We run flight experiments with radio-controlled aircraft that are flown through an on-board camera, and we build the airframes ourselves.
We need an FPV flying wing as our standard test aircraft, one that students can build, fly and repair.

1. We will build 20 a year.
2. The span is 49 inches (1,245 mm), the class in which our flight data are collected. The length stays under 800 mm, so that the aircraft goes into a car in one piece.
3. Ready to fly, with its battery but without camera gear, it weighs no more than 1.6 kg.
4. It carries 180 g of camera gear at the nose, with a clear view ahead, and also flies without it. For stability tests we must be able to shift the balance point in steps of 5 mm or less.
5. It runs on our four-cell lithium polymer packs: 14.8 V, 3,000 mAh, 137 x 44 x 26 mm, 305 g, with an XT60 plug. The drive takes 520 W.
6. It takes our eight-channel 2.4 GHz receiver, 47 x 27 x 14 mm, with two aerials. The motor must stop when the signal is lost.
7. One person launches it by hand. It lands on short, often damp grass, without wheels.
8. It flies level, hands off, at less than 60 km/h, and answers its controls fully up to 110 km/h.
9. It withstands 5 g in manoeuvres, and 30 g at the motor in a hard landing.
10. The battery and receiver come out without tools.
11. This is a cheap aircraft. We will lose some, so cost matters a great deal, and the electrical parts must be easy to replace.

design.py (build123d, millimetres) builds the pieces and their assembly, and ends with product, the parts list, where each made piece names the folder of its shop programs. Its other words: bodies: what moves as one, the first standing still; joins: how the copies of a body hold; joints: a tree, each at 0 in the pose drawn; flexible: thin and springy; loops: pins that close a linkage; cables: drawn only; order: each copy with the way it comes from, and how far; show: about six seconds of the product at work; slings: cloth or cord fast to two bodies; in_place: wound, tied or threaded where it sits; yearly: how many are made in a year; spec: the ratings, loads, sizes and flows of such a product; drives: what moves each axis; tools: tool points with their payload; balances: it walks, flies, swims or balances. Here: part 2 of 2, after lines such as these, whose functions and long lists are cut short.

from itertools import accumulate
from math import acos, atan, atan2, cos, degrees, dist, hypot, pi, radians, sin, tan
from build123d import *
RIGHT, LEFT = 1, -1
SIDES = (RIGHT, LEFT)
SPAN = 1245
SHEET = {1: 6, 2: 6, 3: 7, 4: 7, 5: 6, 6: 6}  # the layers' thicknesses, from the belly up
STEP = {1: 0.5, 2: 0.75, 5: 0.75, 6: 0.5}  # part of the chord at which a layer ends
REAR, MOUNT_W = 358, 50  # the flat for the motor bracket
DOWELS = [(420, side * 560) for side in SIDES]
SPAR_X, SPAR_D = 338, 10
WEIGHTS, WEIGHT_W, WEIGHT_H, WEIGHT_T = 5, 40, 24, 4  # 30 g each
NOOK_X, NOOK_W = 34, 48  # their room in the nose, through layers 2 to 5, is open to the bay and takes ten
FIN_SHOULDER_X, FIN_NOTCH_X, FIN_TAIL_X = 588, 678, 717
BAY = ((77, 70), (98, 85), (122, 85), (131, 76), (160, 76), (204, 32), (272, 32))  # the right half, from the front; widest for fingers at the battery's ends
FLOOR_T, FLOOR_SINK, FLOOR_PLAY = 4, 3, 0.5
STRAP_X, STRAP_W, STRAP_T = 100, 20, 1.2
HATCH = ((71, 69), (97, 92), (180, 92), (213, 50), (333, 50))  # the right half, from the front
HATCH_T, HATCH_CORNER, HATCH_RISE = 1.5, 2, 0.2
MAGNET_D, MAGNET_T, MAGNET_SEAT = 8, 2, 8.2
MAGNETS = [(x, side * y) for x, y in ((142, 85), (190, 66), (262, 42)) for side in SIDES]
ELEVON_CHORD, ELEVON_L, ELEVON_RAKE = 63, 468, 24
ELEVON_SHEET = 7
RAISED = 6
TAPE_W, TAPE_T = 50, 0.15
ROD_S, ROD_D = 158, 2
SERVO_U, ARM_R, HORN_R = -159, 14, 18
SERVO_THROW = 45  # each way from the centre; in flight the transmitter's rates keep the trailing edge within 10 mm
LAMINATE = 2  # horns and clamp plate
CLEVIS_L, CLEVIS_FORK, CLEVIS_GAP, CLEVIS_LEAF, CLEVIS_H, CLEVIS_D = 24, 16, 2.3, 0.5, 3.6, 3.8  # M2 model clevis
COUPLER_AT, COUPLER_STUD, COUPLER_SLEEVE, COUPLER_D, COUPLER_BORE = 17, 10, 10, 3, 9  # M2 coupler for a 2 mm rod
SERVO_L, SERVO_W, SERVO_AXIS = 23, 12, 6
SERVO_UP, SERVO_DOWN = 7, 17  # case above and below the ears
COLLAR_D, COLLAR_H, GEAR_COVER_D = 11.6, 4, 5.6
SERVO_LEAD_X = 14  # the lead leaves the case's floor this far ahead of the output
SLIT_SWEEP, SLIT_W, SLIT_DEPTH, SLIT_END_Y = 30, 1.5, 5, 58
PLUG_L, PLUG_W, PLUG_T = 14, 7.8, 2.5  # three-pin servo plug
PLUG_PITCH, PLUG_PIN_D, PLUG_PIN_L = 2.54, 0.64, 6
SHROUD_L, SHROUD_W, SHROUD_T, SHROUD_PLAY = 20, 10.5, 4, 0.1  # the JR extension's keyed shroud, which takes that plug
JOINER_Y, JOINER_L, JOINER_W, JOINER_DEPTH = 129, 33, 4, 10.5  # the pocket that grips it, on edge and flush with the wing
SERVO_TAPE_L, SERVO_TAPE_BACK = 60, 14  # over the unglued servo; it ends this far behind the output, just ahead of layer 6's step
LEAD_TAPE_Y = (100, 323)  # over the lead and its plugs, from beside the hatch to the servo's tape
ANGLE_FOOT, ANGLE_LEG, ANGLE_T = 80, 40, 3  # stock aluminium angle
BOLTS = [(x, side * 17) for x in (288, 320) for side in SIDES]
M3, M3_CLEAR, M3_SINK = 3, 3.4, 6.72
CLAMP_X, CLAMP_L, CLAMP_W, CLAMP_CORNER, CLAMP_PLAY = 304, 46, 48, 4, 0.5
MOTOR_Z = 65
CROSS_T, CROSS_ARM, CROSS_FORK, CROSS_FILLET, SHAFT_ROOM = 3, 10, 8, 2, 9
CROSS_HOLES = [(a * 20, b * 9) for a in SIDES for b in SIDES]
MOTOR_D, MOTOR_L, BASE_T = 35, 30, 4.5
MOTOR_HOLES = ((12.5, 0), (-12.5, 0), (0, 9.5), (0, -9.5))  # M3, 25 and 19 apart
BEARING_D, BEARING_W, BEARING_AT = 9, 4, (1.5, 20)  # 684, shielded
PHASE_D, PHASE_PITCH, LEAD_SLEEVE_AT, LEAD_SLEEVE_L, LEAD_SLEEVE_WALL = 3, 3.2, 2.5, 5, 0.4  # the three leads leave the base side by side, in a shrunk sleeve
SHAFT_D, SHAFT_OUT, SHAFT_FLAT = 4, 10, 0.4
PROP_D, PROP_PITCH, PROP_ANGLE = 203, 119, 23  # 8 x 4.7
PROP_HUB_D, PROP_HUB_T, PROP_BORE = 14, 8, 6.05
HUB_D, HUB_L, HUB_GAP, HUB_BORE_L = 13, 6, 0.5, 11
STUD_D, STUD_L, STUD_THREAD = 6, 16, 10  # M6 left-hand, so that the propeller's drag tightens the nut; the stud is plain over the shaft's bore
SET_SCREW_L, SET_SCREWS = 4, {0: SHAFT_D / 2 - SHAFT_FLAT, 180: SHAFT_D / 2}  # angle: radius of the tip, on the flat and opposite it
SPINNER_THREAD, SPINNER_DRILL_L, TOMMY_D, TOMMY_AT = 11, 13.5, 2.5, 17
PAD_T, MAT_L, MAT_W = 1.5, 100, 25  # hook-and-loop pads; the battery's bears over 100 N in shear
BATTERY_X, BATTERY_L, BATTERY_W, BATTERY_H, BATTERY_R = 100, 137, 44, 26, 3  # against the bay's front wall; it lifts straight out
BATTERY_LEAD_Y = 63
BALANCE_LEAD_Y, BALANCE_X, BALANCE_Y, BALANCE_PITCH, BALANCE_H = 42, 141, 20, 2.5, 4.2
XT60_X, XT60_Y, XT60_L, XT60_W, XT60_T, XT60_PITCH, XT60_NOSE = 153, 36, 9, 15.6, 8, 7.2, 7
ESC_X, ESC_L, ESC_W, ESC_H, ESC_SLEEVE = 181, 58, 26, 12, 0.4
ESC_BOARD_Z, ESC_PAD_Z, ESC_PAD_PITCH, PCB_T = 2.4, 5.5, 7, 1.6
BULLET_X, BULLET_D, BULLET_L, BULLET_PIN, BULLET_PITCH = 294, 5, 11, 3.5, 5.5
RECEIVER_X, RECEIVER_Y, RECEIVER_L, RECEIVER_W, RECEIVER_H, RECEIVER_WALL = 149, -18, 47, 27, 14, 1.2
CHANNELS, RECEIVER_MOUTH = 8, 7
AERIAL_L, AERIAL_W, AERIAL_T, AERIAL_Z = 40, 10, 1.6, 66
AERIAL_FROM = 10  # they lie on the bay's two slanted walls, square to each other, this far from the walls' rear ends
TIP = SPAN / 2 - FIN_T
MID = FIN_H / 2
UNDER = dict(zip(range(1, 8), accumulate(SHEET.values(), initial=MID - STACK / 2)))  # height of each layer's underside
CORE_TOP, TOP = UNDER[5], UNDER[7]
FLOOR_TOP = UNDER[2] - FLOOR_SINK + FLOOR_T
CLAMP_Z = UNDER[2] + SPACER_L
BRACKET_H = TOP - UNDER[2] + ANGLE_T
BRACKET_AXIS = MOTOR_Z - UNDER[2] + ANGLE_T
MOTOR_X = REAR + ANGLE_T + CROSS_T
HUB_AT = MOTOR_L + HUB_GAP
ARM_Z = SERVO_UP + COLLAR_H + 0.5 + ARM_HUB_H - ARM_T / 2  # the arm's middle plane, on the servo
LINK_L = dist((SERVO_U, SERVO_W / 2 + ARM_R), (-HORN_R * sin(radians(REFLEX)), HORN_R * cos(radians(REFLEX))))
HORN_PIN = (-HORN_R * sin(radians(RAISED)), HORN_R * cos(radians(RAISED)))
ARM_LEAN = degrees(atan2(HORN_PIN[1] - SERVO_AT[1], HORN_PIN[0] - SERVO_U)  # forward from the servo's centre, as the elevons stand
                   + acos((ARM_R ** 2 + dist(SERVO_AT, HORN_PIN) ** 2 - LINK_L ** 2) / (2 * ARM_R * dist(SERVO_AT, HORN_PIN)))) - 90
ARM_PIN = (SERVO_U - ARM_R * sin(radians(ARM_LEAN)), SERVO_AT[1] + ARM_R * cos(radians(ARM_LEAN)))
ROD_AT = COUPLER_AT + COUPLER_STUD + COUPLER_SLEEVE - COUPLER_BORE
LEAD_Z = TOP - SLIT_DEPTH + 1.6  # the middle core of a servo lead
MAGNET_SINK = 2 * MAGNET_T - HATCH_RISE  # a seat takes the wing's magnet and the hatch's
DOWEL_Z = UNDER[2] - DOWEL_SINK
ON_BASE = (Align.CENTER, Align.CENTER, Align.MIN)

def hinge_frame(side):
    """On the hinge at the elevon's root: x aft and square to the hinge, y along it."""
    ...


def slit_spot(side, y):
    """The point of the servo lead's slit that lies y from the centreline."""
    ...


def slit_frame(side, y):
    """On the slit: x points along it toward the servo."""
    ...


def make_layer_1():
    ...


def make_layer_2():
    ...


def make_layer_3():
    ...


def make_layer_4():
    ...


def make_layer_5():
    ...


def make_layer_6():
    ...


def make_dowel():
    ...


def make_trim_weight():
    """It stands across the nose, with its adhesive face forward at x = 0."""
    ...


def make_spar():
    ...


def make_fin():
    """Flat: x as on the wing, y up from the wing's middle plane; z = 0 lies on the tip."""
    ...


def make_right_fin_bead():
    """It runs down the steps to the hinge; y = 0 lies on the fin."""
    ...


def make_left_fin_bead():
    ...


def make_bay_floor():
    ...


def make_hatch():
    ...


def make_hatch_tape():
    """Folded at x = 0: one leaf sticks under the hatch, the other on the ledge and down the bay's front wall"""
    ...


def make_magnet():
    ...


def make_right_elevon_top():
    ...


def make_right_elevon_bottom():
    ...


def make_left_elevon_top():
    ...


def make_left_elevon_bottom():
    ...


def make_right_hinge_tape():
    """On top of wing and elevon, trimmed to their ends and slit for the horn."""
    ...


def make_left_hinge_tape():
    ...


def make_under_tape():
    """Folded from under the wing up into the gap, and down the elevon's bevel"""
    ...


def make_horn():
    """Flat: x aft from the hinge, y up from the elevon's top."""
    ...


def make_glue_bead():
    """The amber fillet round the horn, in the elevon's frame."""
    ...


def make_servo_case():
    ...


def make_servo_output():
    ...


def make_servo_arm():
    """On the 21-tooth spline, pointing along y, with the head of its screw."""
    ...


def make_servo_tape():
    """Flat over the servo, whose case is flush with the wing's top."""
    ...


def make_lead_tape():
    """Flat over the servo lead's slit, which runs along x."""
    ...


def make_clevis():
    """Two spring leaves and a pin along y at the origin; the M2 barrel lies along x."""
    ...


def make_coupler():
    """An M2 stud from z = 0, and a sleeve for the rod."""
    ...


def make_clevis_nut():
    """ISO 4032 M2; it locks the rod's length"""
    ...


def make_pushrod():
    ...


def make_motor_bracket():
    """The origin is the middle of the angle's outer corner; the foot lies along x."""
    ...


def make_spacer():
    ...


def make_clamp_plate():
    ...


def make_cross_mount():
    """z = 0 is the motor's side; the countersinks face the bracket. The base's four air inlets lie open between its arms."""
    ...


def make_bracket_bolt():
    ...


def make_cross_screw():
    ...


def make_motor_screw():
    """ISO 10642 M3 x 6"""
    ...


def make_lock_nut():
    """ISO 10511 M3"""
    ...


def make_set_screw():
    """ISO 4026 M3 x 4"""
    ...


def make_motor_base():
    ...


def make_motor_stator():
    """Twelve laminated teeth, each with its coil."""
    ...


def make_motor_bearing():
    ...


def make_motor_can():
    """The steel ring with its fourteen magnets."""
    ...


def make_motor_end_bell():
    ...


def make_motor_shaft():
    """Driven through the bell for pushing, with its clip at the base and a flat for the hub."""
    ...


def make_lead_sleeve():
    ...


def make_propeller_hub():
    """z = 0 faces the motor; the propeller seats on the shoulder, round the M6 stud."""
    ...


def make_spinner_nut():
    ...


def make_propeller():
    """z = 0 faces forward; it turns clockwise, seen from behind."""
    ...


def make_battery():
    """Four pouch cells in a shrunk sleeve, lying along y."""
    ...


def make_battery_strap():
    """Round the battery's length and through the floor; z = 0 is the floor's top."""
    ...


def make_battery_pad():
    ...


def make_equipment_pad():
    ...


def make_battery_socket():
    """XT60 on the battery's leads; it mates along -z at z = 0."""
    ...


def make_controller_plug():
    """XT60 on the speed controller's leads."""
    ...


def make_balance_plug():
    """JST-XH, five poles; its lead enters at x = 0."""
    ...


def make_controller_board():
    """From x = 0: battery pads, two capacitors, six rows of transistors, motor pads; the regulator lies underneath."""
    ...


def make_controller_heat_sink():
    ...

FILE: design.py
def make_controller_sleeve():
    with BuildPart() as sleeve:
        with BuildSketch(Plane.YZ.offset(5)):
            with Locations((0, ESC_H / 2)):
                RectangleRounded(ESC_W, ESC_H, 2)
            offset(amount=-ESC_SLEEVE, mode=Mode.SUBTRACT)
        extrude(amount=ESC_L - 10)
    return sleeve.part


def make_bullet_plug():
    """3.5 mm, in its shrunk sleeve; it mates along -z at z = 0."""
    with BuildPart() as plug:
        Cylinder(BULLET_D / 2, BULLET_L, align=ON_BASE)
        Cylinder(BULLET_PIN / 2, 14)
        chamfer(plug.edges().sort_by(Axis.Z)[0], 0.5)
    return plug.part


def make_bullet_socket():
    with BuildPart() as socket:
        Cylinder(BULLET_D / 2, BULLET_L, align=(Align.CENTER, Align.CENTER, Align.MAX))
        Hole(BULLET_PIN / 2, 7.5)
    return socket.part


def channel_x(channel):
    return (channel - (CHANNELS + 1) / 2) * PLUG_PITCH


def make_receiver_case():
    """Its mouth, with the pins, opens toward +y at y = 0."""
    with BuildPart() as case:
        Box(RECEIVER_W, RECEIVER_L, RECEIVER_H, align=(Align.CENTER, Align.MAX, Align.MIN))
        fillet(case.edges().filter_by(Axis.Y), 1)
        with Locations((0, -RECEIVER_L / 2, RECEIVER_H / 2)):
            Box(*[size - 2 * RECEIVER_WALL for size in (RECEIVER_W, RECEIVER_L, RECEIVER_H)], mode=Mode.SUBTRACT)
        with Locations((0, 0, RECEIVER_H / 2)):
            Box(CHANNELS * PLUG_PITCH + 0.4, 4 * RECEIVER_WALL, PLUG_W + 0.4, mode=Mode.SUBTRACT)
    return case.part


def make_receiver_board():
    """Radio can, processor and eight rows of three pins at 2.54."""
    top = RECEIVER_WALL + PCB_T
    with BuildPart() as board:
        with Locations((0, -RECEIVER_MOUTH, RECEIVER_WALL)):
            Box(RECEIVER_W - 2 * RECEIVER_WALL, RECEIVER_L - RECEIVER_MOUTH - RECEIVER_WALL, PCB_T, align=(Align.CENTER, Align.MAX, Align.MIN))
        with Locations((0, 12 - RECEIVER_L, top)):
            Box(16, 14, 2.5, align=ON_BASE)
        with Locations((0, 28 - RECEIVER_L, top)):
            Box(7, 7, 1, align=ON_BASE)
        with Locations((0, -RECEIVER_MOUTH, top)):
            Box(CHANNELS * PLUG_PITCH, PLUG_PITCH, RECEIVER_H - 2 * top, align=(Align.CENTER, Align.MAX, Align.MIN))
        with BuildSketch(Plane.XZ.offset(RECEIVER_MOUTH)):
            with Locations((0, RECEIVER_H / 2)):
                with GridLocations(PLUG_PITCH, PLUG_PITCH, CHANNELS, 3):
                    Circle(PLUG_PIN_D / 2)
        extrude(amount=-PLUG_PIN_L)
    return board.part


def make_aerial():
    """A printed dipole in its sleeve, along x from its lead."""
    with BuildPart() as aerial:
        with BuildSketch():
            RectangleRounded(AERIAL_L, AERIAL_W, 2, align=(Align.MIN, Align.CENTER))
        extrude(amount=AERIAL_T)
    return aerial.part


def plug_body():
    """Along x from its mating face; two bevelled corners key it."""
    with BuildPart() as body:
        Box(PLUG_L, PLUG_W, PLUG_T, align=(Align.MIN, Align.CENTER, Align.CENTER))
        chamfer(body.edges().filter_by(Axis.X).group_by(Axis.Z)[-1], 0.5)
    return body.part


def make_servo_plug():
    with BuildPart() as plug:
        add(plug_body())
        with BuildSketch(Plane.YZ):
            with GridLocations(PLUG_PITCH, 0, 3, 1):
                Circle(PLUG_PIN_D / 2)
        extrude(amount=PLUG_PIN_L + 0.5, mode=Mode.SUBTRACT)
    return plug.part


def make_extension_socket():
    """Three pins in a shroud, whose bevelled corners take the plug one way only."""
    with BuildPart() as socket:
        Box(SHROUD_L, SHROUD_W, SHROUD_T)
        with BuildSketch(Plane.YZ) as mouth:
            Rectangle(PLUG_W + 2 * SHROUD_PLAY, PLUG_T + 2 * SHROUD_PLAY)
            chamfer(mouth.vertices().group_by(Axis.Y)[-1], 0.5)
        extrude(amount=-SHROUD_L, mode=Mode.SUBTRACT)
        add(plug_body())
        with BuildSketch(Plane.YZ):
            with GridLocations(PLUG_PITCH, 0, 3, 1):
                Circle(PLUG_PIN_D / 2)
        extrude(amount=-PLUG_PIN_L)
    return socket.part


# ---------------------------------------------------------------- Where the pieces lie

def elevon_frame(side):
    return hinge_frame(side) * Rot(0, -RAISED, 0)


def servo_frame(side):
    return hinge_frame(side) * Location(Plane((SERVO_U, side * (ROD_S - ARM_Z), SERVO_W / 2), x_dir=(1, 0, 0), z_dir=(0, side, 0)))


def link_frame(side, end):
    """On the pin at the servo's arm (end 0) or at the horn (end 1), with x along the pushrod."""
    slope = degrees(atan2(HORN_PIN[1] - ARM_PIN[1], HORN_PIN[0] - ARM_PIN[0]))
    return hinge_frame(side) * Location((ARM_PIN[0], side * ROD_S, ARM_PIN[1]), (0, -slope, 0)) * Location((end * LINK_L, 0, 0), (0, 0, end * 180))


def aerial_frame(side):
    """At the aerial's root: x runs forward along the bay's slanted wall, z out of it."""
    front, back = (Vector(x, side * y, AERIAL_Z) for x, y in BAY[-3:-1])
    along = (front - back).normalized()
    return Location(Plane(back + along * AERIAL_FROM, x_dir=along, z_dir=(-side * along.Y, side * along.X, 0)))


ALONG_X = Rot(0, 90, 0)
HATCH_HINGE = Pos(HATCH[0][0], 0, TOP)
MOTOR = Location(Plane((MOTOR_X, 0, MOTOR_Z), x_dir=(0, 1, 0), z_dir=(1, 0, 0)))
ROTOR = MOTOR * Rot(0, 0, PROP_ANGLE)
LEAD_ROOT, LEAD_CREST = (MOTOR * Pos(0, MOTOR_D / 2 - 0.2, BASE_T - 1.7)).position, Vector(REAR - 2, 0, TOP + 11)  # the motor's leads arch over the bracket
LEAD_SLEEVE = Location(Plane(LEAD_ROOT, x_dir=(0, 1, 0), z_dir=LEAD_CREST - LEAD_ROOT)) * Pos(0, 0, LEAD_SLEEVE_AT)
EQUIPMENT_Z = FLOOR_TOP + PAD_T
XT60 = Location(Plane((XT60_X, XT60_Y, FLOOR_TOP + XT60_W / 2), x_dir=(-1, 0, 0), z_dir=(0, 1, 0)))
ESC = Pos(ESC_X, 0, EQUIPMENT_Z)
RECEIVER = Pos(RECEIVER_X, RECEIVER_Y, EQUIPMENT_Z)
BULLETS = [Pos(BULLET_X, k * BULLET_PITCH, CLAMP_Z + LAMINATE + BULLET_D / 2) * ALONG_X for k in (-1, 0, 1)]
RECEIVER_PLUGS = [RECEIVER * Location(Plane((channel_x(channel), -RECEIVER_MOUTH, RECEIVER_H / 2), x_dir=(0, 1, 0), z_dir=(1, 0, 0))) for channel in (1, 2, 3)]
JOINERS = [Pos(0, 0, TOP - JOINER_DEPTH + SHROUD_W / 2) * slit_frame(side, JOINER_Y) * Rot(90, 0, 0) for side in SIDES]
AERIALS = [aerial_frame(side) for side in SIDES]
BALANCE_PLUG = Location((BALANCE_X, BALANCE_Y, FLOOR_TOP), (0, 0, -90))

if __name__ == "__main__":
    fin, magnet, under_tape, horn, bead = make_fin(), make_magnet(), make_under_tape(), make_horn(), make_glue_bead()
    servo_case, servo_output, servo_arm = make_servo_case(), make_servo_output(), make_servo_arm()
    clevis, clevis_nut, coupler, pushrod = make_clevis(), make_clevis_nut(), make_coupler(), make_pushrod()
    bolt, nut, cross_screw, motor_screw, set_screw = make_bracket_bolt(), make_lock_nut(), make_cross_screw(), make_motor_screw(), make_set_screw()
    spacer, bearing, equipment_pad, aerial = make_spacer(), make_motor_bearing(), make_equipment_pad(), make_aerial()
    bullet_plug, bullet_socket, servo_plug, extension_socket = make_bullet_plug(), make_bullet_socket(), make_servo_plug(), make_extension_socket()
    dowel, trim_weight = make_dowel(), make_trim_weight()
    servo_tape, lead_tape = make_servo_tape(), make_lead_tape()
    assembly = Compound(children=[
        Pos(0, 0, UNDER[1]) * make_layer_1(),  # Layer 1-1
        Pos(0, 0, UNDER[2]) * make_layer_2(),  # Layer 2-1
        Pos(0, 0, UNDER[3]) * make_layer_3(),  # Layer 3-1
        Pos(0, 0, UNDER[4]) * make_layer_4(),  # Layer 4-1
        Pos(0, 0, UNDER[5]) * make_layer_5(),  # Layer 5-1
        Pos(0, 0, UNDER[6]) * make_layer_6(),  # Layer 6-1
        *[Pos(x, y, DOWEL_Z) * dowel for x, y in DOWELS],  # Dowel
        Location((SPAR_X, 0, CORE_TOP - SPAR_D / 2), (90, 0, 0)) * make_spar(),  # Spar-1
        *[Location((0, side * TIP, MID), (-side * 90, 0, 0)) * fin for side in SIDES],  # Fin
        Pos(0, TIP, 0) * make_right_fin_bead(),  # Right fin bead-1
        Pos(0, -TIP, 0) * make_left_fin_bead(),  # Left fin bead-1
        Pos(0, 0, FLOOR_TOP - FLOOR_T) * make_bay_floor(),  # Bay floor-1
        Pos(0, 0, TOP + HATCH_RISE) * make_hatch(),  # Hatch-1
        HATCH_HINGE * make_hatch_tape(),  # Hatch tape-1
        *[Pos(x, y, TOP - MAGNET_SINK + k * MAGNET_T) * magnet for k in (0, 1) for x, y in MAGNETS],  # Magnet
        elevon_frame(RIGHT) * Pos(0, 0, -ELEVON_SHEET) * make_right_elevon_top(),  # Right elevon top-1
        elevon_frame(RIGHT) * Pos(0, 0, -2 * ELEVON_SHEET) * make_right_elevon_bottom(),  # Right elevon bottom-1
        elevon_frame(LEFT) * Pos(0, 0, -ELEVON_SHEET) * make_left_elevon_top(),  # Left elevon top-1
        elevon_frame(LEFT) * Pos(0, 0, -2 * ELEVON_SHEET) * make_left_elevon_bottom(),  # Left elevon bottom-1
        hinge_frame(RIGHT) * make_right_hinge_tape(),  # Right hinge tape-1
        hinge_frame(LEFT) * make_left_hinge_tape(),  # Left hinge tape-1
        *[hinge_frame(side) * Pos(0, side * ELEVON_L / 2, 0) * under_tape for side in SIDES],  # Under tape
        *[elevon_frame(side) * Location((0, side * ROD_S + LAMINATE / 2, 0), (90, 0, 0)) * horn for side in SIDES],  # Horn
        *[elevon_frame(side) * Pos(0, side * ROD_S, 0) * bead for side in SIDES],  # Glue bead
        *[servo_frame(side) * servo_case for side in SIDES],  # Servo case
        *[servo_frame(side) * servo_output for side in SIDES],  # Servo output
        *[servo_frame(side) * Rot(0, 0, 90 + side * (90 - ARM_LEAN)) * servo_arm for side in SIDES],  # Servo arm
        *[hinge_frame(side) * Pos(SERVO_U + SERVO_TAPE_BACK - SERVO_TAPE_L / 2, side * (ROD_S - ARM_Z + SERVO_UP - TAPE_W / 2), TOP - CORE_TOP) * servo_tape for side in SIDES],  # Servo tape
        *[Pos(0, 0, TOP) * slit_frame(side, sum(LEAD_TAPE_Y) / 2) * lead_tape for side in SIDES],  # Lead tape
        *[link_frame(side, end) * clevis for side in SIDES for end in (0, 1)],  # Clevis
        *[link_frame(side, end) * Pos(CLEVIS_L, 0, 0) * ALONG_X * clevis_nut for side in SIDES for end in (0, 1)],  # Clevis nut
        *[link_frame(side, end) * Pos(COUPLER_AT, 0, 0) * ALONG_X * coupler for side in SIDES for end in (0, 1)],  # Coupler
        *[link_frame(side, 0) * Pos(ROD_AT, 0, 0) * ALONG_X * pushrod for side in SIDES],  # Pushrod
        Location((REAR + ANGLE_T, 0, TOP - BRACKET_H), (0, 0, 180)) * make_motor_bracket(),  # Motor bracket-1
        *[Pos(x, y, UNDER[2]) * spacer for x, y in BOLTS],  # Spacer
        Pos(CLAMP_X, 0, CLAMP_Z) * make_clamp_plate(),  # Clamp plate-1
        *[Location((x, y, TOP - BRACKET_H), (180, 0, 0)) * bolt for x, y in BOLTS],  # Bracket bolt
        *[Pos(x, y, CLAMP_Z + LAMINATE) * nut for x, y in BOLTS],  # Lock nut
        MOTOR * Rot(180, 0, 0) * make_cross_mount(),  # Cross mount-1
        *[MOTOR * Pos(x, y, 0) * cross_screw for x, y in CROSS_HOLES],  # Cross screw
        *[MOTOR * Location((x, y, -CROSS_T), (180, 0, 0)) * motor_screw for x, y in MOTOR_HOLES],  # Motor screw
        MOTOR * make_motor_base(),  # Motor base-1
        MOTOR * make_motor_stator(),  # Motor stator-1
        LEAD_SLEEVE * make_lead_sleeve(),  # Lead sleeve-1
        *[MOTOR * Pos(0, 0, z) * bearing for z in BEARING_AT],  # Motor bearing
        ROTOR * make_motor_can(),  # Motor can-1
        ROTOR * make_motor_end_bell(),  # Motor end bell-1
        ROTOR * make_motor_shaft(),  # Motor shaft-1
        ROTOR * Pos(0, 0, HUB_AT) * make_propeller_hub(),  # Propeller hub-1
        *[ROTOR * Rot(0, 0, a) * Pos(tip + SET_SCREW_L, 0, HUB_AT + HUB_L / 2) * ALONG_X * set_screw for a, tip in SET_SCREWS.items()],  # Set screw
        ROTOR * Pos(0, 0, HUB_AT + HUB_L) * make_propeller(),  # Propeller-1
        ROTOR * Pos(0, 0, HUB_AT + HUB_L + PROP_HUB_T) * make_spinner_nut(),  # Spinner nut-1
        *[Pos(NOOK_X + k * WEIGHT_T, 0, UNDER[2]) * trim_weight for k in range(WEIGHTS)],  # Trim weight
        Pos(BATTERY_X, 0, FLOOR_TOP) * make_battery_pad(),  # Battery pad-1
        Pos(BATTERY_X, 0, EQUIPMENT_Z) * make_battery(),  # Battery-1
        Pos(STRAP_X, 0, FLOOR_TOP) * make_battery_strap(),  # Battery strap-1
        XT60 * make_battery_socket(),  # Battery socket-1
        BALANCE_PLUG * make_balance_plug(),  # Balance plug-1
        XT60 * make_controller_plug(),  # Controller plug-1
        ESC * Pos(ESC_L / 2, 0, -PAD_T) * equipment_pad,  # Equipment pad-1
        ESC * make_controller_board(),  # Controller board-1
        ESC * make_controller_heat_sink(),  # Controller heat sink-1
        ESC * make_controller_sleeve(),  # Controller sleeve-1
        *[place * bullet_socket for place in BULLETS],  # Bullet socket
        *[place * bullet_plug for place in BULLETS],  # Bullet plug
        RECEIVER * Location((0, -RECEIVER_L / 2, -PAD_T), (0, 0, 90)) * equipment_pad,  # Equipment pad-2
        RECEIVER * make_receiver_case(),  # Receiver case-1
        RECEIVER * make_receiver_board(),  # Receiver board-1
        *[place * aerial for place in AERIALS],  # Aerial
        *[place * servo_plug for place in JOINERS + RECEIVER_PLUGS],  # Servo plug
        *[place * Rot(0, 0, 180) * extension_socket for place in JOINERS],  # Extension socket
    ])


# ---------------------------------------------------------------- The product

def point(place, *local):
    return [round(v, 3) for v in (place * Pos(*local)).position]


def cable(d, finish, *corners):
    """A lead on the wing, along straights whose corners are bent to a little over three diameters."""
    corners = [Vector(*c) for c in corners]
    ways = [(b - a).normalized() for a, b in zip(corners, corners[1:])]
    through = [(corners[0], ways[0])]
    for corner, before, after in zip(corners[1:], ways, ways[1:]):
        reach = 3.4 * d * tan(radians(before.get_angle(after)) / 2)
        through += [(corner - before * reach, before), (corner + after * reach, after)]
    through.append((corners[-1], ways[-1]))
    return {"d": d, "finish": finish, "through": [["wing", [round(v, 2) for v in p], [round(v, 3) for v in way]] for p, way in through]}


def flat_lead(colours, *corners):
    """Cores of 1 mm, one above the other."""
    return [cable(1, f"{colour} plastic", *[Vector(*c) + (0, 0, k - (len(colours) - 1) / 2) for c in corners]) for k, colour in enumerate(colours)]


def power_leads():
    leads, face = [], BATTERY_X + BATTERY_W / 2
    for pole, pad_y, colour in ((1, 0, "red rubber"), (-1, ESC_PAD_PITCH, "black rubber")):
        z = point(XT60, 0, pole * XT60_PITCH / 2, 0)[2]
        leads.append(cable(4, colour, (face, BATTERY_LEAD_Y, z + 3), (XT60_X, BATTERY_LEAD_Y, z), (XT60_X, XT60_Y + XT60_L, z)))
        leads.append(cable(3.5, colour, (XT60_X, XT60_Y - XT60_L - XT60_NOSE, z), (XT60_X, pad_y, z), point(ESC, 0, pad_y, ESC_PAD_Z)))
    for k, colour in enumerate(("black", "blue", "yellow", "white", "red"), -2):
        x, y, z = point(BALANCE_PLUG, 0, k * BALANCE_PITCH, BALANCE_H / 2)
        row = BALANCE_LEAD_Y + k * BALANCE_PITCH
        leads.append(cable(1.2, f"{colour} plastic", (face, row, z + 5), (x, row, z + 5), (x, y + 6, z), (x, y, z)))
    return leads


def motor_leads():
    leads, d = [], PHASE_D
    for k, place, colour in zip((-1, 0, 1), BULLETS, ("yellow rubber", "red rubber", "black rubber")):
        pad, socket, plug = point(ESC, ESC_L, k * ESC_PAD_PITCH, ESC_PAD_Z), point(place, 0, 0, -BULLET_L), point(place, 0, 0, BULLET_L)
        y = k * PHASE_PITCH
        leads.append(cable(d, colour, pad, (pad[0] + 10, pad[1], pad[2]), (BAY[-1][0] - 3, socket[1], socket[2]), socket))
        leads.append(cable(d, colour, plug, (plug[0] + 4, plug[1], plug[2]), (REAR - 38, y, TOP + 3.5), (REAR - 20, y, TOP + 5.5), LEAD_CREST + (0, y, 0), LEAD_ROOT + (0, y, 0)))
    return leads


def signal_leads():
    leads, cores, over = [], ("white", "red", "black"), TOP - 7
    right, left, throttle = [Vector(*point(place, PLUG_L, 0, 0)) for place in RECEIVER_PLUGS]
    ways_down = ([(right.X, right.Y + 28, over), right + (0, 6, 0), right],
                 [(XT60_X + 1, left.Y, over), (XT60_X + 1, left.Y + 22, over), left + (0, 22, 9), left + (0, 6, 0), left])
    for side, joiner, way_down in zip(SIDES, JOINERS, ways_down):
        servo = (*slit_spot(side, point(servo_frame(RIGHT), -SERVO_LEAD_X, 0, -SERVO_DOWN)[1]), LEAD_Z)
        outer, inner = ((*point(joiner, end, 0, 0)[:2], LEAD_Z) for end in (PLUG_L, -PLUG_L))
        leads += flat_lead(cores, servo, outer)
        leads += flat_lead(cores, inner, (*slit_spot(side, SLIT_END_Y), LEAD_Z), (*slit_spot(side, SLIT_END_Y - 18), over), *way_down)
    leads += flat_lead(cores, throttle, (throttle.X, -ESC_PAD_PITCH, throttle.Z), point(ESC, 0, -ESC_PAD_PITCH, ESC_PAD_Z))
    for side, aerial in zip(SIDES, AERIALS):  # the coaxial leads loop back over the receiver, so that it lifts out of the bay
        x, y, z = point(RECEIVER, -side * 4, -RECEIVER_L, 7.5)
        root, behind, turn = (point(aerial, -back, 0, AERIAL_T / 2 + out) for back, out in ((0, 0), (20, 0), (20, 12)))
        leads.append(cable(1.2, "grey plastic", (x, y, z), (x, y - 6, z), (x, y - 6, AERIAL_Z), (x, RECEIVER_Y + side * 15 - 20, AERIAL_Z), turn, behind, root))
    return leads


def made(folder, material, finish):
    return {"folder": folder, "material": material, "finish": finish}


def bought(name, material, finish, grams, **more):
    return {"bought": name, "material": material, "finish": finish, "grams": grams, **more}


def thread(male, d, pitch, start, end):
    return {"male": male, "d": d, "pitch": pitch, "from": list(start), "to": list(end)}


def copies(name, *numbers):
    return [f"{name}-{n}" for n in numbers]


def put(names, way, travel):
    return {"put": names, "from": [round(v, 4) for v in way], "travel": travel}


def servo(angle):
    """The servo joint's value at that angle from the servo's centre."""
    return round(angle - ARM_LEAN, 1)


def axis(place, *local):
    return [round(v, 5) for v in (place * Pos(*local)).position - place.position]


UP, DOWN, AFT, AHEAD = (0, 0, 1), (0, 0, -1), (1, 0, 0), (-1, 0, 0)
TURQUOISE, GREY, PALE = "#4fd4d6 plastic", "#9fa5b5 plastic", "#c4c8d9 plastic"  # 45 g of packing tape, rolled on over the glued stack, is the layers' finish
OUTRUNNER = "brushless outrunner motor 3530, 1400 KV, 14.8 V 35 A, shaft 4"
SERVO = "hobby servo micro 14 g, digital, metal gears, 5 V, 0.30 N m"
CONTROLLER = "brushless speed controller 50 A, 14.8 V, with 5 V 3 A regulator and low-voltage cut-off"
RADIO = "radio control receiver 2.4 GHz, 8 channels, 5 V 0.1 A"
TAPE = "glass-filament adhesive tape 50 mm, cut to length"
TRIM_WEIGHTS = copies("Trim weight", *range(1, WEIGHTS + 1))
WING_MAGNETS, HATCH_MAGNETS = ([f"Magnet-{first + k}" for k in range(len(MAGNETS))] for first in (1, len(MAGNETS) + 1))
MOTOR_COPIES = ["Motor base-1", "Motor stator-1", "Motor bearing-1", "Motor bearing-2", "Motor can-1", "Motor end bell-1", "Motor shaft-1"]

bodies = {"wing": [], "propeller": ["Motor can-1", "Motor end bell-1", "Motor shaft-1", "Propeller hub-1", "Set screw-1", "Set screw-2", "Propeller-1", "Spinner nut-1"],
          "hatch": ["Hatch-1", *HATCH_MAGNETS]}
joints = [{"name": "propeller", "type": "hinge", "on": "wing", "moves": "propeller", "at": point(MOTOR, 0, 0, MOTOR_L / 2), "axis": [-1, 0, 0]},
          {"name": "hatch", "type": "hinge", "on": "wing", "moves": "hatch", "at": point(HATCH_HINGE, 0, 0, HATCH_RISE), "axis": [0, -1, 0], "range": [0, 90],
           "flexes": "Hatch tape-1", "holds_by": [WING_MAGNETS[-1], HATCH_MAGNETS[-1]]}]  # six pairs of 8 N; 10 N of suction and at most 21 N of pressure from the scoop ask 6 N of a pair
drives = [{"joint": "propeller", "by": ["Motor stator-1", "Motor can-1"], "rated": 0.2, "peak": 0.23, "speed": 1400 * 14.8 * 6}]
loops, elevon_joins, elevon_steps = [], [], []
for n, side, hand in ((1, RIGHT, "right"), (2, LEFT, "left")):
    top, bottom, tape, fin_bead = (f"{hand.title()} {name}-1" for name in ("elevon top", "elevon bottom", "hinge tape", "fin bead"))
    under, horn, bead, case, output, arm, rod = (f"{name}-{n}" for name in ("Under tape", "Horn", "Glue bead", "Servo case", "Servo output", "Servo arm", "Pushrod"))
    clevises, nuts, couplers = (copies(name, 2 * n - 1, 2 * n) for name in ("Clevis", "Clevis nut", "Coupler"))
    hinge, along = axis(hinge_frame(side), 0, -1, 0), Vector(*axis(link_frame(side, 0), 1, 0, 0))  # positive is trailing edge up
    bodies[f"{hand} elevon"] = [top, bottom, horn, bead]
    bodies[f"{hand} servo arm"] = [output, arm]
    bodies[f"{hand} pushrod"] = [rod, *couplers, *nuts, *clevises]
    joints += [
        {"name": f"{hand} servo", "type": "hinge", "on": "wing", "moves": f"{hand} servo arm", "at": point(servo_frame(side), 0, 0, SERVO_UP + COLLAR_H / 2), "axis": hinge, "range": [servo(-SERVO_THROW), servo(SERVO_THROW)]},
        {"name": f"{hand} clevis", "type": "hinge", "on": f"{hand} servo arm", "moves": f"{hand} pushrod", "at": point(link_frame(side, 0), 0, 0, 0), "axis": hinge},
        {"name": f"{hand} elevon", "type": "hinge", "on": "wing", "moves": f"{hand} elevon", "at": point(hinge_frame(side), 0, side * ELEVON_L / 2, 0), "axis": hinge, "range": [-36, 31], "flexes": tape}]
    loops.append({"between": [f"{hand} pushrod", f"{hand} elevon"], "at": point(link_frame(side, 1), 0, 0, 0), "axis": hinge})
    drives.append({"joint": f"{hand} servo", "by": [case, output], "rated": 0.1, "peak": 0.3, "speed": 460})
    elevon_joins += [[a, b, "glue"] for a, b in ((top, bottom), (tape, top), (tape, "Layer 4-1"), (under, "Layer 3-1"), (under, bottom), (horn, top), (bead, top), (bead, horn),
                                                 (f"Servo tape-{n}", case), (f"Servo tape-{n}", "Layer 6-1"), (couplers[0], rod), (couplers[1], rod),
                                                 (f"Fin-{n}", fin_bead), (fin_bead, "Layer 6-1"), (f"Lead tape-{n}", f"Extension socket-{n}"), (f"Lead tape-{n}", "Layer 6-1"))]
    square = axis(elevon_frame(side), *UP)
    elevon_steps += [
        {"group": f"{hand} elevon", "steps": [{"put": [bottom]}, put([top], square, 20), put([tape], UP, 20), put([horn], square, 30), {"put": [bead], "in_place": "poured"}]},
        put([f"@{hand} elevon"], UP, 40), put([under], DOWN, 40), put([case, output, arm], UP, 30),
        {"group": f"{hand} pushrod", "steps": [{"put": [rod]}, *[put([name], along * way, 20) for pair in (couplers, nuts, clevises) for name, way in zip(pair, (-1, 1))]]},
        put([f"@{hand} pushrod"], UP, 20), put([f"Fin-{n}"], (0, side, 0), 30), {"put": [fin_bead], "in_place": "poured"}]

product = {
    "name": "Flying wing",
    "yearly": 20,
    "pieces": {
        **{f"Layer {n}": made(f"layer_{n}", "foam", TURQUOISE if n in STEP else GREY) for n in SHEET},
        "Dowel": bought("beech dowel rod 5 mm, cut to length", "beech", "beech", 0.4),
        "Spar": bought("carbon fibre tube 10 x 8 x 1000", "carbon fibre", "#23252e plastic", 44),
        "Fin": made("fin", "foam", "#d0d5de plastic"),
        **{f"{hand} fin bead": bought("hot-melt resin, clear", "resin", PALE, 0.5) for hand in ("Right", "Left")},
        "Bay floor": made("bay_floor", "PVC", "white plastic"),
        "Hatch": {**made("hatch", "ASA", "#4a484f plastic"), "flexible": True},
        "Hatch tape": bought("clear adhesive packing tape 24 mm, cut to length", "PET", "clear", 0.2, flexible=True),
        "Magnet": {"bought": "MAGNET 8x2"},
        **{f"{hand} elevon {sheet}": made(f"{hand.lower()}_elevon_{sheet}", "foam", PALE) for hand in ("Right", "Left") for sheet in ("top", "bottom")},
        **{name: bought(TAPE, "PET", PALE, 4, flexible=True) for name in ("Right hinge tape", "Left hinge tape", "Under tape")},
        "Horn": made("horn", "phenolic laminate", "#e6dcc0 plastic"),
        "Glue bead": bought("hot-melt resin, amber", "resin", "#dcc088 plastic", 1.1),
        "Servo case": bought(SERVO, "PA6-GF30", "#46569c plastic", 12.9),
        "Servo output": bought(SERVO, "brass", "brass", 0.8),
        "Servo arm": bought(SERVO, "PA6", "black plastic", 0.3),
        "Servo tape": bought(TAPE, "PET", PALE, 0.5, flexible=True),
        "Lead tape": bought("clear adhesive packing tape 24 mm, cut to length", "PET", "clear", 0.4, flexible=True),
        "Clevis": bought("spring-steel clevis clip M2, pin 1.6", "spring steel", "nickel", 1.1, flexible=True, threads=[thread(False, 2, 0.4, (CLEVIS_FORK, 0, 0), (CLEVIS_L, 0, 0))]),
        "Clevis nut": {"bought": "ISO4032 M2"},
        "Coupler": bought("threaded coupler M2 for 2 mm rod", "brass", "nickel", 0.6, threads=[thread(True, 2, 0.4, (0, 0, 0), (0, 0, COUPLER_STUD))]),
        "Pushrod": bought("carbon fibre rod 2 mm, cut to length", "carbon fibre", "black plastic", 0.5),
        "Motor bracket": {**made("motor_bracket", "aluminium 6063-T6", "aluminium"),
                          "threads": [thread(False, M3, 0.5, (0, y, BRACKET_AXIS + z), (ANGLE_T, y, BRACKET_AXIS + z)) for y, z in CROSS_HOLES]},
        "Clamp plate": made("clamp_plate", "phenolic laminate", "#e6dcc0 plastic"),
        "Spacer": bought("aluminium round spacer M3 x 25, plain, outside 6", "aluminium", "aluminium", 1.4),
        "Bracket bolt": {"bought": "ISO7380 M3x35", "finish": "zinc steel"},
        "Lock nut": {"bought": "ISO10511 M3"},
        "Cross mount": made("cross_mount", "aluminium 6061-T6", "aluminium"),
        "Cross screw": {"bought": "ISO7380 M3x6", "finish": "zinc steel"},  # these, the motor screws and the set screws go in with thread lock
        "Motor screw": {"bought": "ISO10642 M3x6", "finish": "zinc steel"},
        "Motor base": bought(OUTRUNNER, "aluminium", "aluminium", 11, threads=[thread(False, M3, 0.5, (x, y, 0), (x, y, BASE_T)) for x, y in MOTOR_HOLES]),
        "Motor stator": bought(OUTRUNNER, "copper on silicon steel", "copper", 35),
        "Motor bearing": bought(OUTRUNNER, "bearing steel", "steel", 1),
        "Motor can": bought(OUTRUNNER, "steel and neodymium", "#22242c paint", 28),
        "Motor end bell": bought(OUTRUNNER, "aluminium", "aluminium", 8),
        "Motor shaft": bought(OUTRUNNER, "hardened steel", "steel", 4),
        "Lead sleeve": bought("heat-shrink sleeve 9.5 mm, cut to length", "polyolefin", "black plastic", 0.1, flexible=True),
        "Propeller hub": bought("propeller adapter for a 4 mm shaft, set-screw type, stud M6 left-hand", "aluminium", "aluminium", 3, threads=[
            thread(True, STUD_D, 1, (0, 0, HUB_L + STUD_L - STUD_THREAD), (0, 0, HUB_L + STUD_L)),
            *[thread(False, M3, 0.5, *[point(Rot(0, 0, a), d / 2, 0, HUB_L / 2) for d in (HUB_D, SHAFT_D)]) for a in SET_SCREWS]]),
        "Set screw": {"bought": "ISO4026 M3x4", "finish": "zinc steel"},
        "Propeller": bought("sport propeller 8 x 4.7 in, glass-filled nylon, two blades, bore 6, rated 23000 rpm", "PA6-GF30", "black plastic", 9),
        "Spinner nut": bought("spinner nut M6 left-hand, 13 x 24", "aluminium", "aluminium", 5, threads=[thread(False, STUD_D, 1, (0, 0, 0), (0, 0, SPINNER_THREAD))]),
        "Trim weight": bought("self-adhesive balance weight 30 g, 40 x 24 x 4", "steel", "zinc steel", 30),
        "Battery pad": bought("self-adhesive hook-and-loop pad 100 x 25", "fabric", "black fabric", 1.6),
        "Battery": bought("lithium polymer battery pack 4S, 14.8 V 3000 mAh 20C, with balance lead", "pouch cells", "blue plastic", 305),

        "Battery strap": bought("hook-and-loop battery strap 20 x 400", "fabric", "black fabric", 5, flexible=True),
        "Battery socket": bought("XT60 connector, socket, 60 A", "PA6", "yellow plastic", 3.5),
        "Balance plug": bought("JST-XH plug, 5 poles", "PA6", "white plastic", 0.5),
        "Controller plug": bought("XT60 connector, plug, 60 A", "PA6", "yellow plastic", 3.5),
        "Equipment pad": bought("self-adhesive hook-and-loop pad 40 x 20", "fabric", "black fabric", 0.5),
        "Controller board": bought(CONTROLLER, "FR4", "green plastic", 34),
        "Controller heat sink": bought(CONTROLLER, "aluminium", "aluminium", 8),
        "Controller sleeve": bought(CONTROLLER, "PVC", "red plastic", 2),
        "Bullet socket": bought("bullet connector 3.5 mm, socket, 50 A, sleeved", "brass", "black plastic", 1),
        "Bullet plug": bought("bullet connector 3.5 mm, plug, 50 A, sleeved", "brass", "black plastic", 1),
        "Receiver case": bought(RADIO, "ABS", "black plastic", 5),
        "Receiver board": bought(RADIO, "FR4", "green plastic", 9),
        "Aerial": bought("printed-circuit aerial 2.4 GHz, sleeved, on its coaxial lead", "FR4", "black plastic", 1.3),
        "Servo plug": bought("servo lead plug, 3 poles at 2.54, 3 A", "PA6", "black plastic", 0.5),
        "Extension socket": bought("servo extension lead connector, JR, shrouded, 3 pins at 2.54, 3 A", "PA6", "black plastic", 0.9),
    },
    "bodies": bodies,
    "joints": joints,
    "loops": loops,
    "slings": [["Under tape-1", "wing", "right elevon"], ["Under tape-2", "wing", "left elevon"]],
    "drives": drives,
    # Video gear is a later addition: its camera pod is glued on the nose in place of the trim weights, and fed from the balance plug.
    "tools": [{"on": "Layer 6-1", "at": [NOOK_X + WEIGHTS * WEIGHT_T / 2, 0, TOP], "payload_kg": 0.18}],
    "balances": True,  # it flies
    "joins": [
        *[[f"Layer {n}-1", f"Layer {n + 1}-1", "glue"] for n in range(1, 6)],
        *[[name, f"Layer {n}-1", "glue"] for name in copies("Dowel", 1, 2) for n in (1, 3, 4)],
        *[[name, ahead, "glue"] for name, ahead in zip(TRIM_WEIGHTS, ["Layer 3-1", *TRIM_WEIGHTS])],
        *[[f"Fin-{k}", f"Layer {n}-1", "glue"] for k in (1, 2) for n in SHEET],
        *[[name, f"Layer {n}-1", "glue"] for name in copies("Spacer", 1, 2, 3, 4) for n in (3, 4)],
        ["Spar-1", "Layer 3-1", "glue"], ["Spar-1", "Layer 4-1", "glue"], ["Bay floor-1", "Layer 1-1", "glue"],
        *[[name, "Layer 6-1", "glue"] for name in WING_MAGNETS],
        *[[name, "Hatch-1", "glue"] for name in HATCH_MAGNETS],
        ["Hatch tape-1", "Layer 6-1", "glue"], ["Hatch tape-1", "Hatch-1", "glue"],
        *elevon_joins,
        *[[name, "Bay floor-1", "glue"] for name in ("Battery pad-1", "Equipment pad-1", "Equipment pad-2")],
        ["Battery strap-1", "Battery-1", "tie"], ["Battery strap-1", "Bay floor-1", "glue"],  # glued in its groove; it pulls the battery onto its pad
        # These three pull off their hook-and-loop pads, of which only the backs are glued
        ["Battery-1", "Battery pad-1", "glue"], ["Controller sleeve-1", "Equipment pad-1", "glue"], ["Receiver case-1", "Equipment pad-2", "glue"],
        ["Aerial-1", "Layer 4-1", "glue"], ["Aerial-2", "Layer 4-1", "glue"],
        # Plugs hold by their sprung contacts and come apart by hand
        ["Battery socket-1", "Controller plug-1", "press"],
        *[[f"Bullet plug-{n}", f"Bullet socket-{n}", "press"] for n in (1, 2, 3)],
        *[[f"Servo plug-{n}", f"Extension socket-{n}", "press"] for n in (1, 2)],
        *[[f"{name}-{n}", f"Layer {layer}-1", "press"] for name in ("Servo case", "Extension socket") for n in (1, 2) for layer in (5, 6)],  # unglued, in pockets cut to their size
        *[[name, "Receiver board-1", "press"] for name in copies("Servo plug", 3, 4, 5)],
    ],
    # 14.8 V, 60 A from the battery: 12 AWG leads, the XT60 (the only isolator), 14 AWG leads to the 50 A speed controller.
    # As in such models, the pack has no fuse or protection board: the controller cuts off when hot or low, and the charger balances the cells.
    # Motor, 35 A at most: three 16 AWG phases from the controller, through 3.5 mm bullets. It has no encoder or brake.
    # The throttle's end point is set on a clamp meter, at about 85%: on a charged pack that gives 35 A, 16,300 rpm and 17 N of thrust.
    # 5 V, 3 A from the controller's regulator: its three-core lead feeds the receiver (0.1 A) and carries the throttle on channel 3.
    # Servos, 1 A each at stall: channels 1 (right) and 2 (left), by three-core extensions. Each holds its own driver and potentiometer.
    # Two coaxial leads join the receiver to its aerials. Low throttle, the transmitter's switch, signal loss or a low battery stops the motor; there is no stop button.
    "cables": [*power_leads(), *motor_leads(), *signal_leads()],
    "order": [
        {"put": ["Layer 1-1"]}, put(["Bay floor-1"], UP, 20), put(copies("Dowel", 1, 2), UP, 10),
        *[put([name], UP, 40) for name in ("Layer 2-1", "Layer 3-1", "Layer 4-1", "Spar-1", "Layer 5-1", "Layer 6-1")],
        put(WING_MAGNETS, UP, 10),
        put(["Motor bracket-1"], DOWN, 45), put(copies("Spacer", 1, 2, 3, 4), UP, 35), put(["Clamp plate-1"], UP, 20),  # the spacers stop on the bracket's foot
        put(copies("Bracket bolt", 1, 2, 3, 4), DOWN, 45), put(copies("Lock nut", 1, 2, 3, 4), UP, 15),
        {"group": "motor", "steps": [{"put": MOTOR_COPIES}, put(["Cross mount-1"], AHEAD, 10), put(copies("Motor screw", 1, 2, 3, 4), AHEAD, 15)]},
        put(["@motor"], AFT, 30), {"put": ["Lead sleeve-1"], "in_place": "threaded"}, put(copies("Cross screw", 1, 2, 3, 4), AFT, 50),
        *elevon_steps,
        *[{"put": [name], "path": [[0, 0, 1.5], [BAY[0][0] - NOOK_X + 2, 0, 0], [0, 0, 40]]} for name in TRIM_WEIGHTS],
        put(["Battery pad-1", "Equipment pad-1", "Equipment pad-2"], UP, 40),
        put(["Receiver case-1", "Receiver board-1"], UP, 40), put(copies("Aerial", 1, 2), UP, 30),
        *[put([name], (0, 1, 0), 12) for name in copies("Servo plug", 3, 4, 5)],
        *[step for n, place in enumerate(JOINERS, 1) for step in (
            {"group": f"extension {n}", "steps": [{"put": [f"Extension socket-{n}"]}, put([f"Servo plug-{n}"], axis(place, *AFT), 14)]}, put([f"@extension {n}"], UP, 15))],
        # The top covering goes on here. It stops at the servos, slits and plugs, whose own tapes peel off.
        put([*copies("Servo tape", 1, 2), *copies("Lead tape", 1, 2)], UP, 10),
        put(["Controller board-1", "Controller heat sink-1", "Controller sleeve-1"], UP, 40),
        {"group": "bullets", "steps": [{"put": copies("Bullet socket", 1, 2, 3)}, put(copies("Bullet plug", 1, 2, 3), AFT, 10)]}, put(["@bullets"], UP, 15),
        # The strap is glued in with the floor and only closed here
        put(["Battery-1"], UP, 40), {"put": ["Battery strap-1"], "in_place": "threaded"}, put(["Balance plug-1"], UP, 40),
        put(["Propeller hub-1"], AFT, 20),
        *[put([f"Set screw-{n}"], axis(ROTOR * Rot(0, 0, angle), *AFT), 10) for n, angle in enumerate(SET_SCREWS, 1)],
        put(["Propeller-1"], AFT, 25), put(["Spinner nut-1"], AFT, 15),
        {"group": "main plug", "steps": [{"put": ["Controller plug-1"]}, put(["Battery socket-1"], (0, 1, 0), 10)]}, put(["@main plug"], UP, 40),
        {"group": "hatch", "steps": [{"put": ["Hatch-1"]}, put(HATCH_MAGNETS, DOWN, 10)]}, put(["Hatch tape-1"], UP, 10), put(["@hatch"], UP, 20),
    ],
    "show": [{"move": {"propeller": 1130 * k, "right servo": servo(right), "left servo": servo(left)}, "seconds": 1.2, "steady": True}
             for k, (right, left) in enumerate(((35, 35), (-35, -35), (40, -40), (-40, 40), (0, 0)), 1)],
    # Work: the air's moment on an elevon at full throw and 110 km/h, against the servo's stall torque.
    "spec": {"size": [FIN_TAIL_X, SPAN, None], "grams": 1400, "volts": 14.8, "watts": 520,
             "loads": [{"on": "Propeller hub-1", "newtons": 18, "way": AHEAD}, {"on": "Bay floor-1", "newtons": 15, "way": DOWN},
                       {"on": "Motor base-1", "newtons": 45, "way": DOWN}],
             "work": [{"drive": f"{hand} servo", "by": "motor", "out": f"{hand} elevon", "travel": 60, "newtons": 280, "rated": 300} for hand in ("right", "left")]},
}
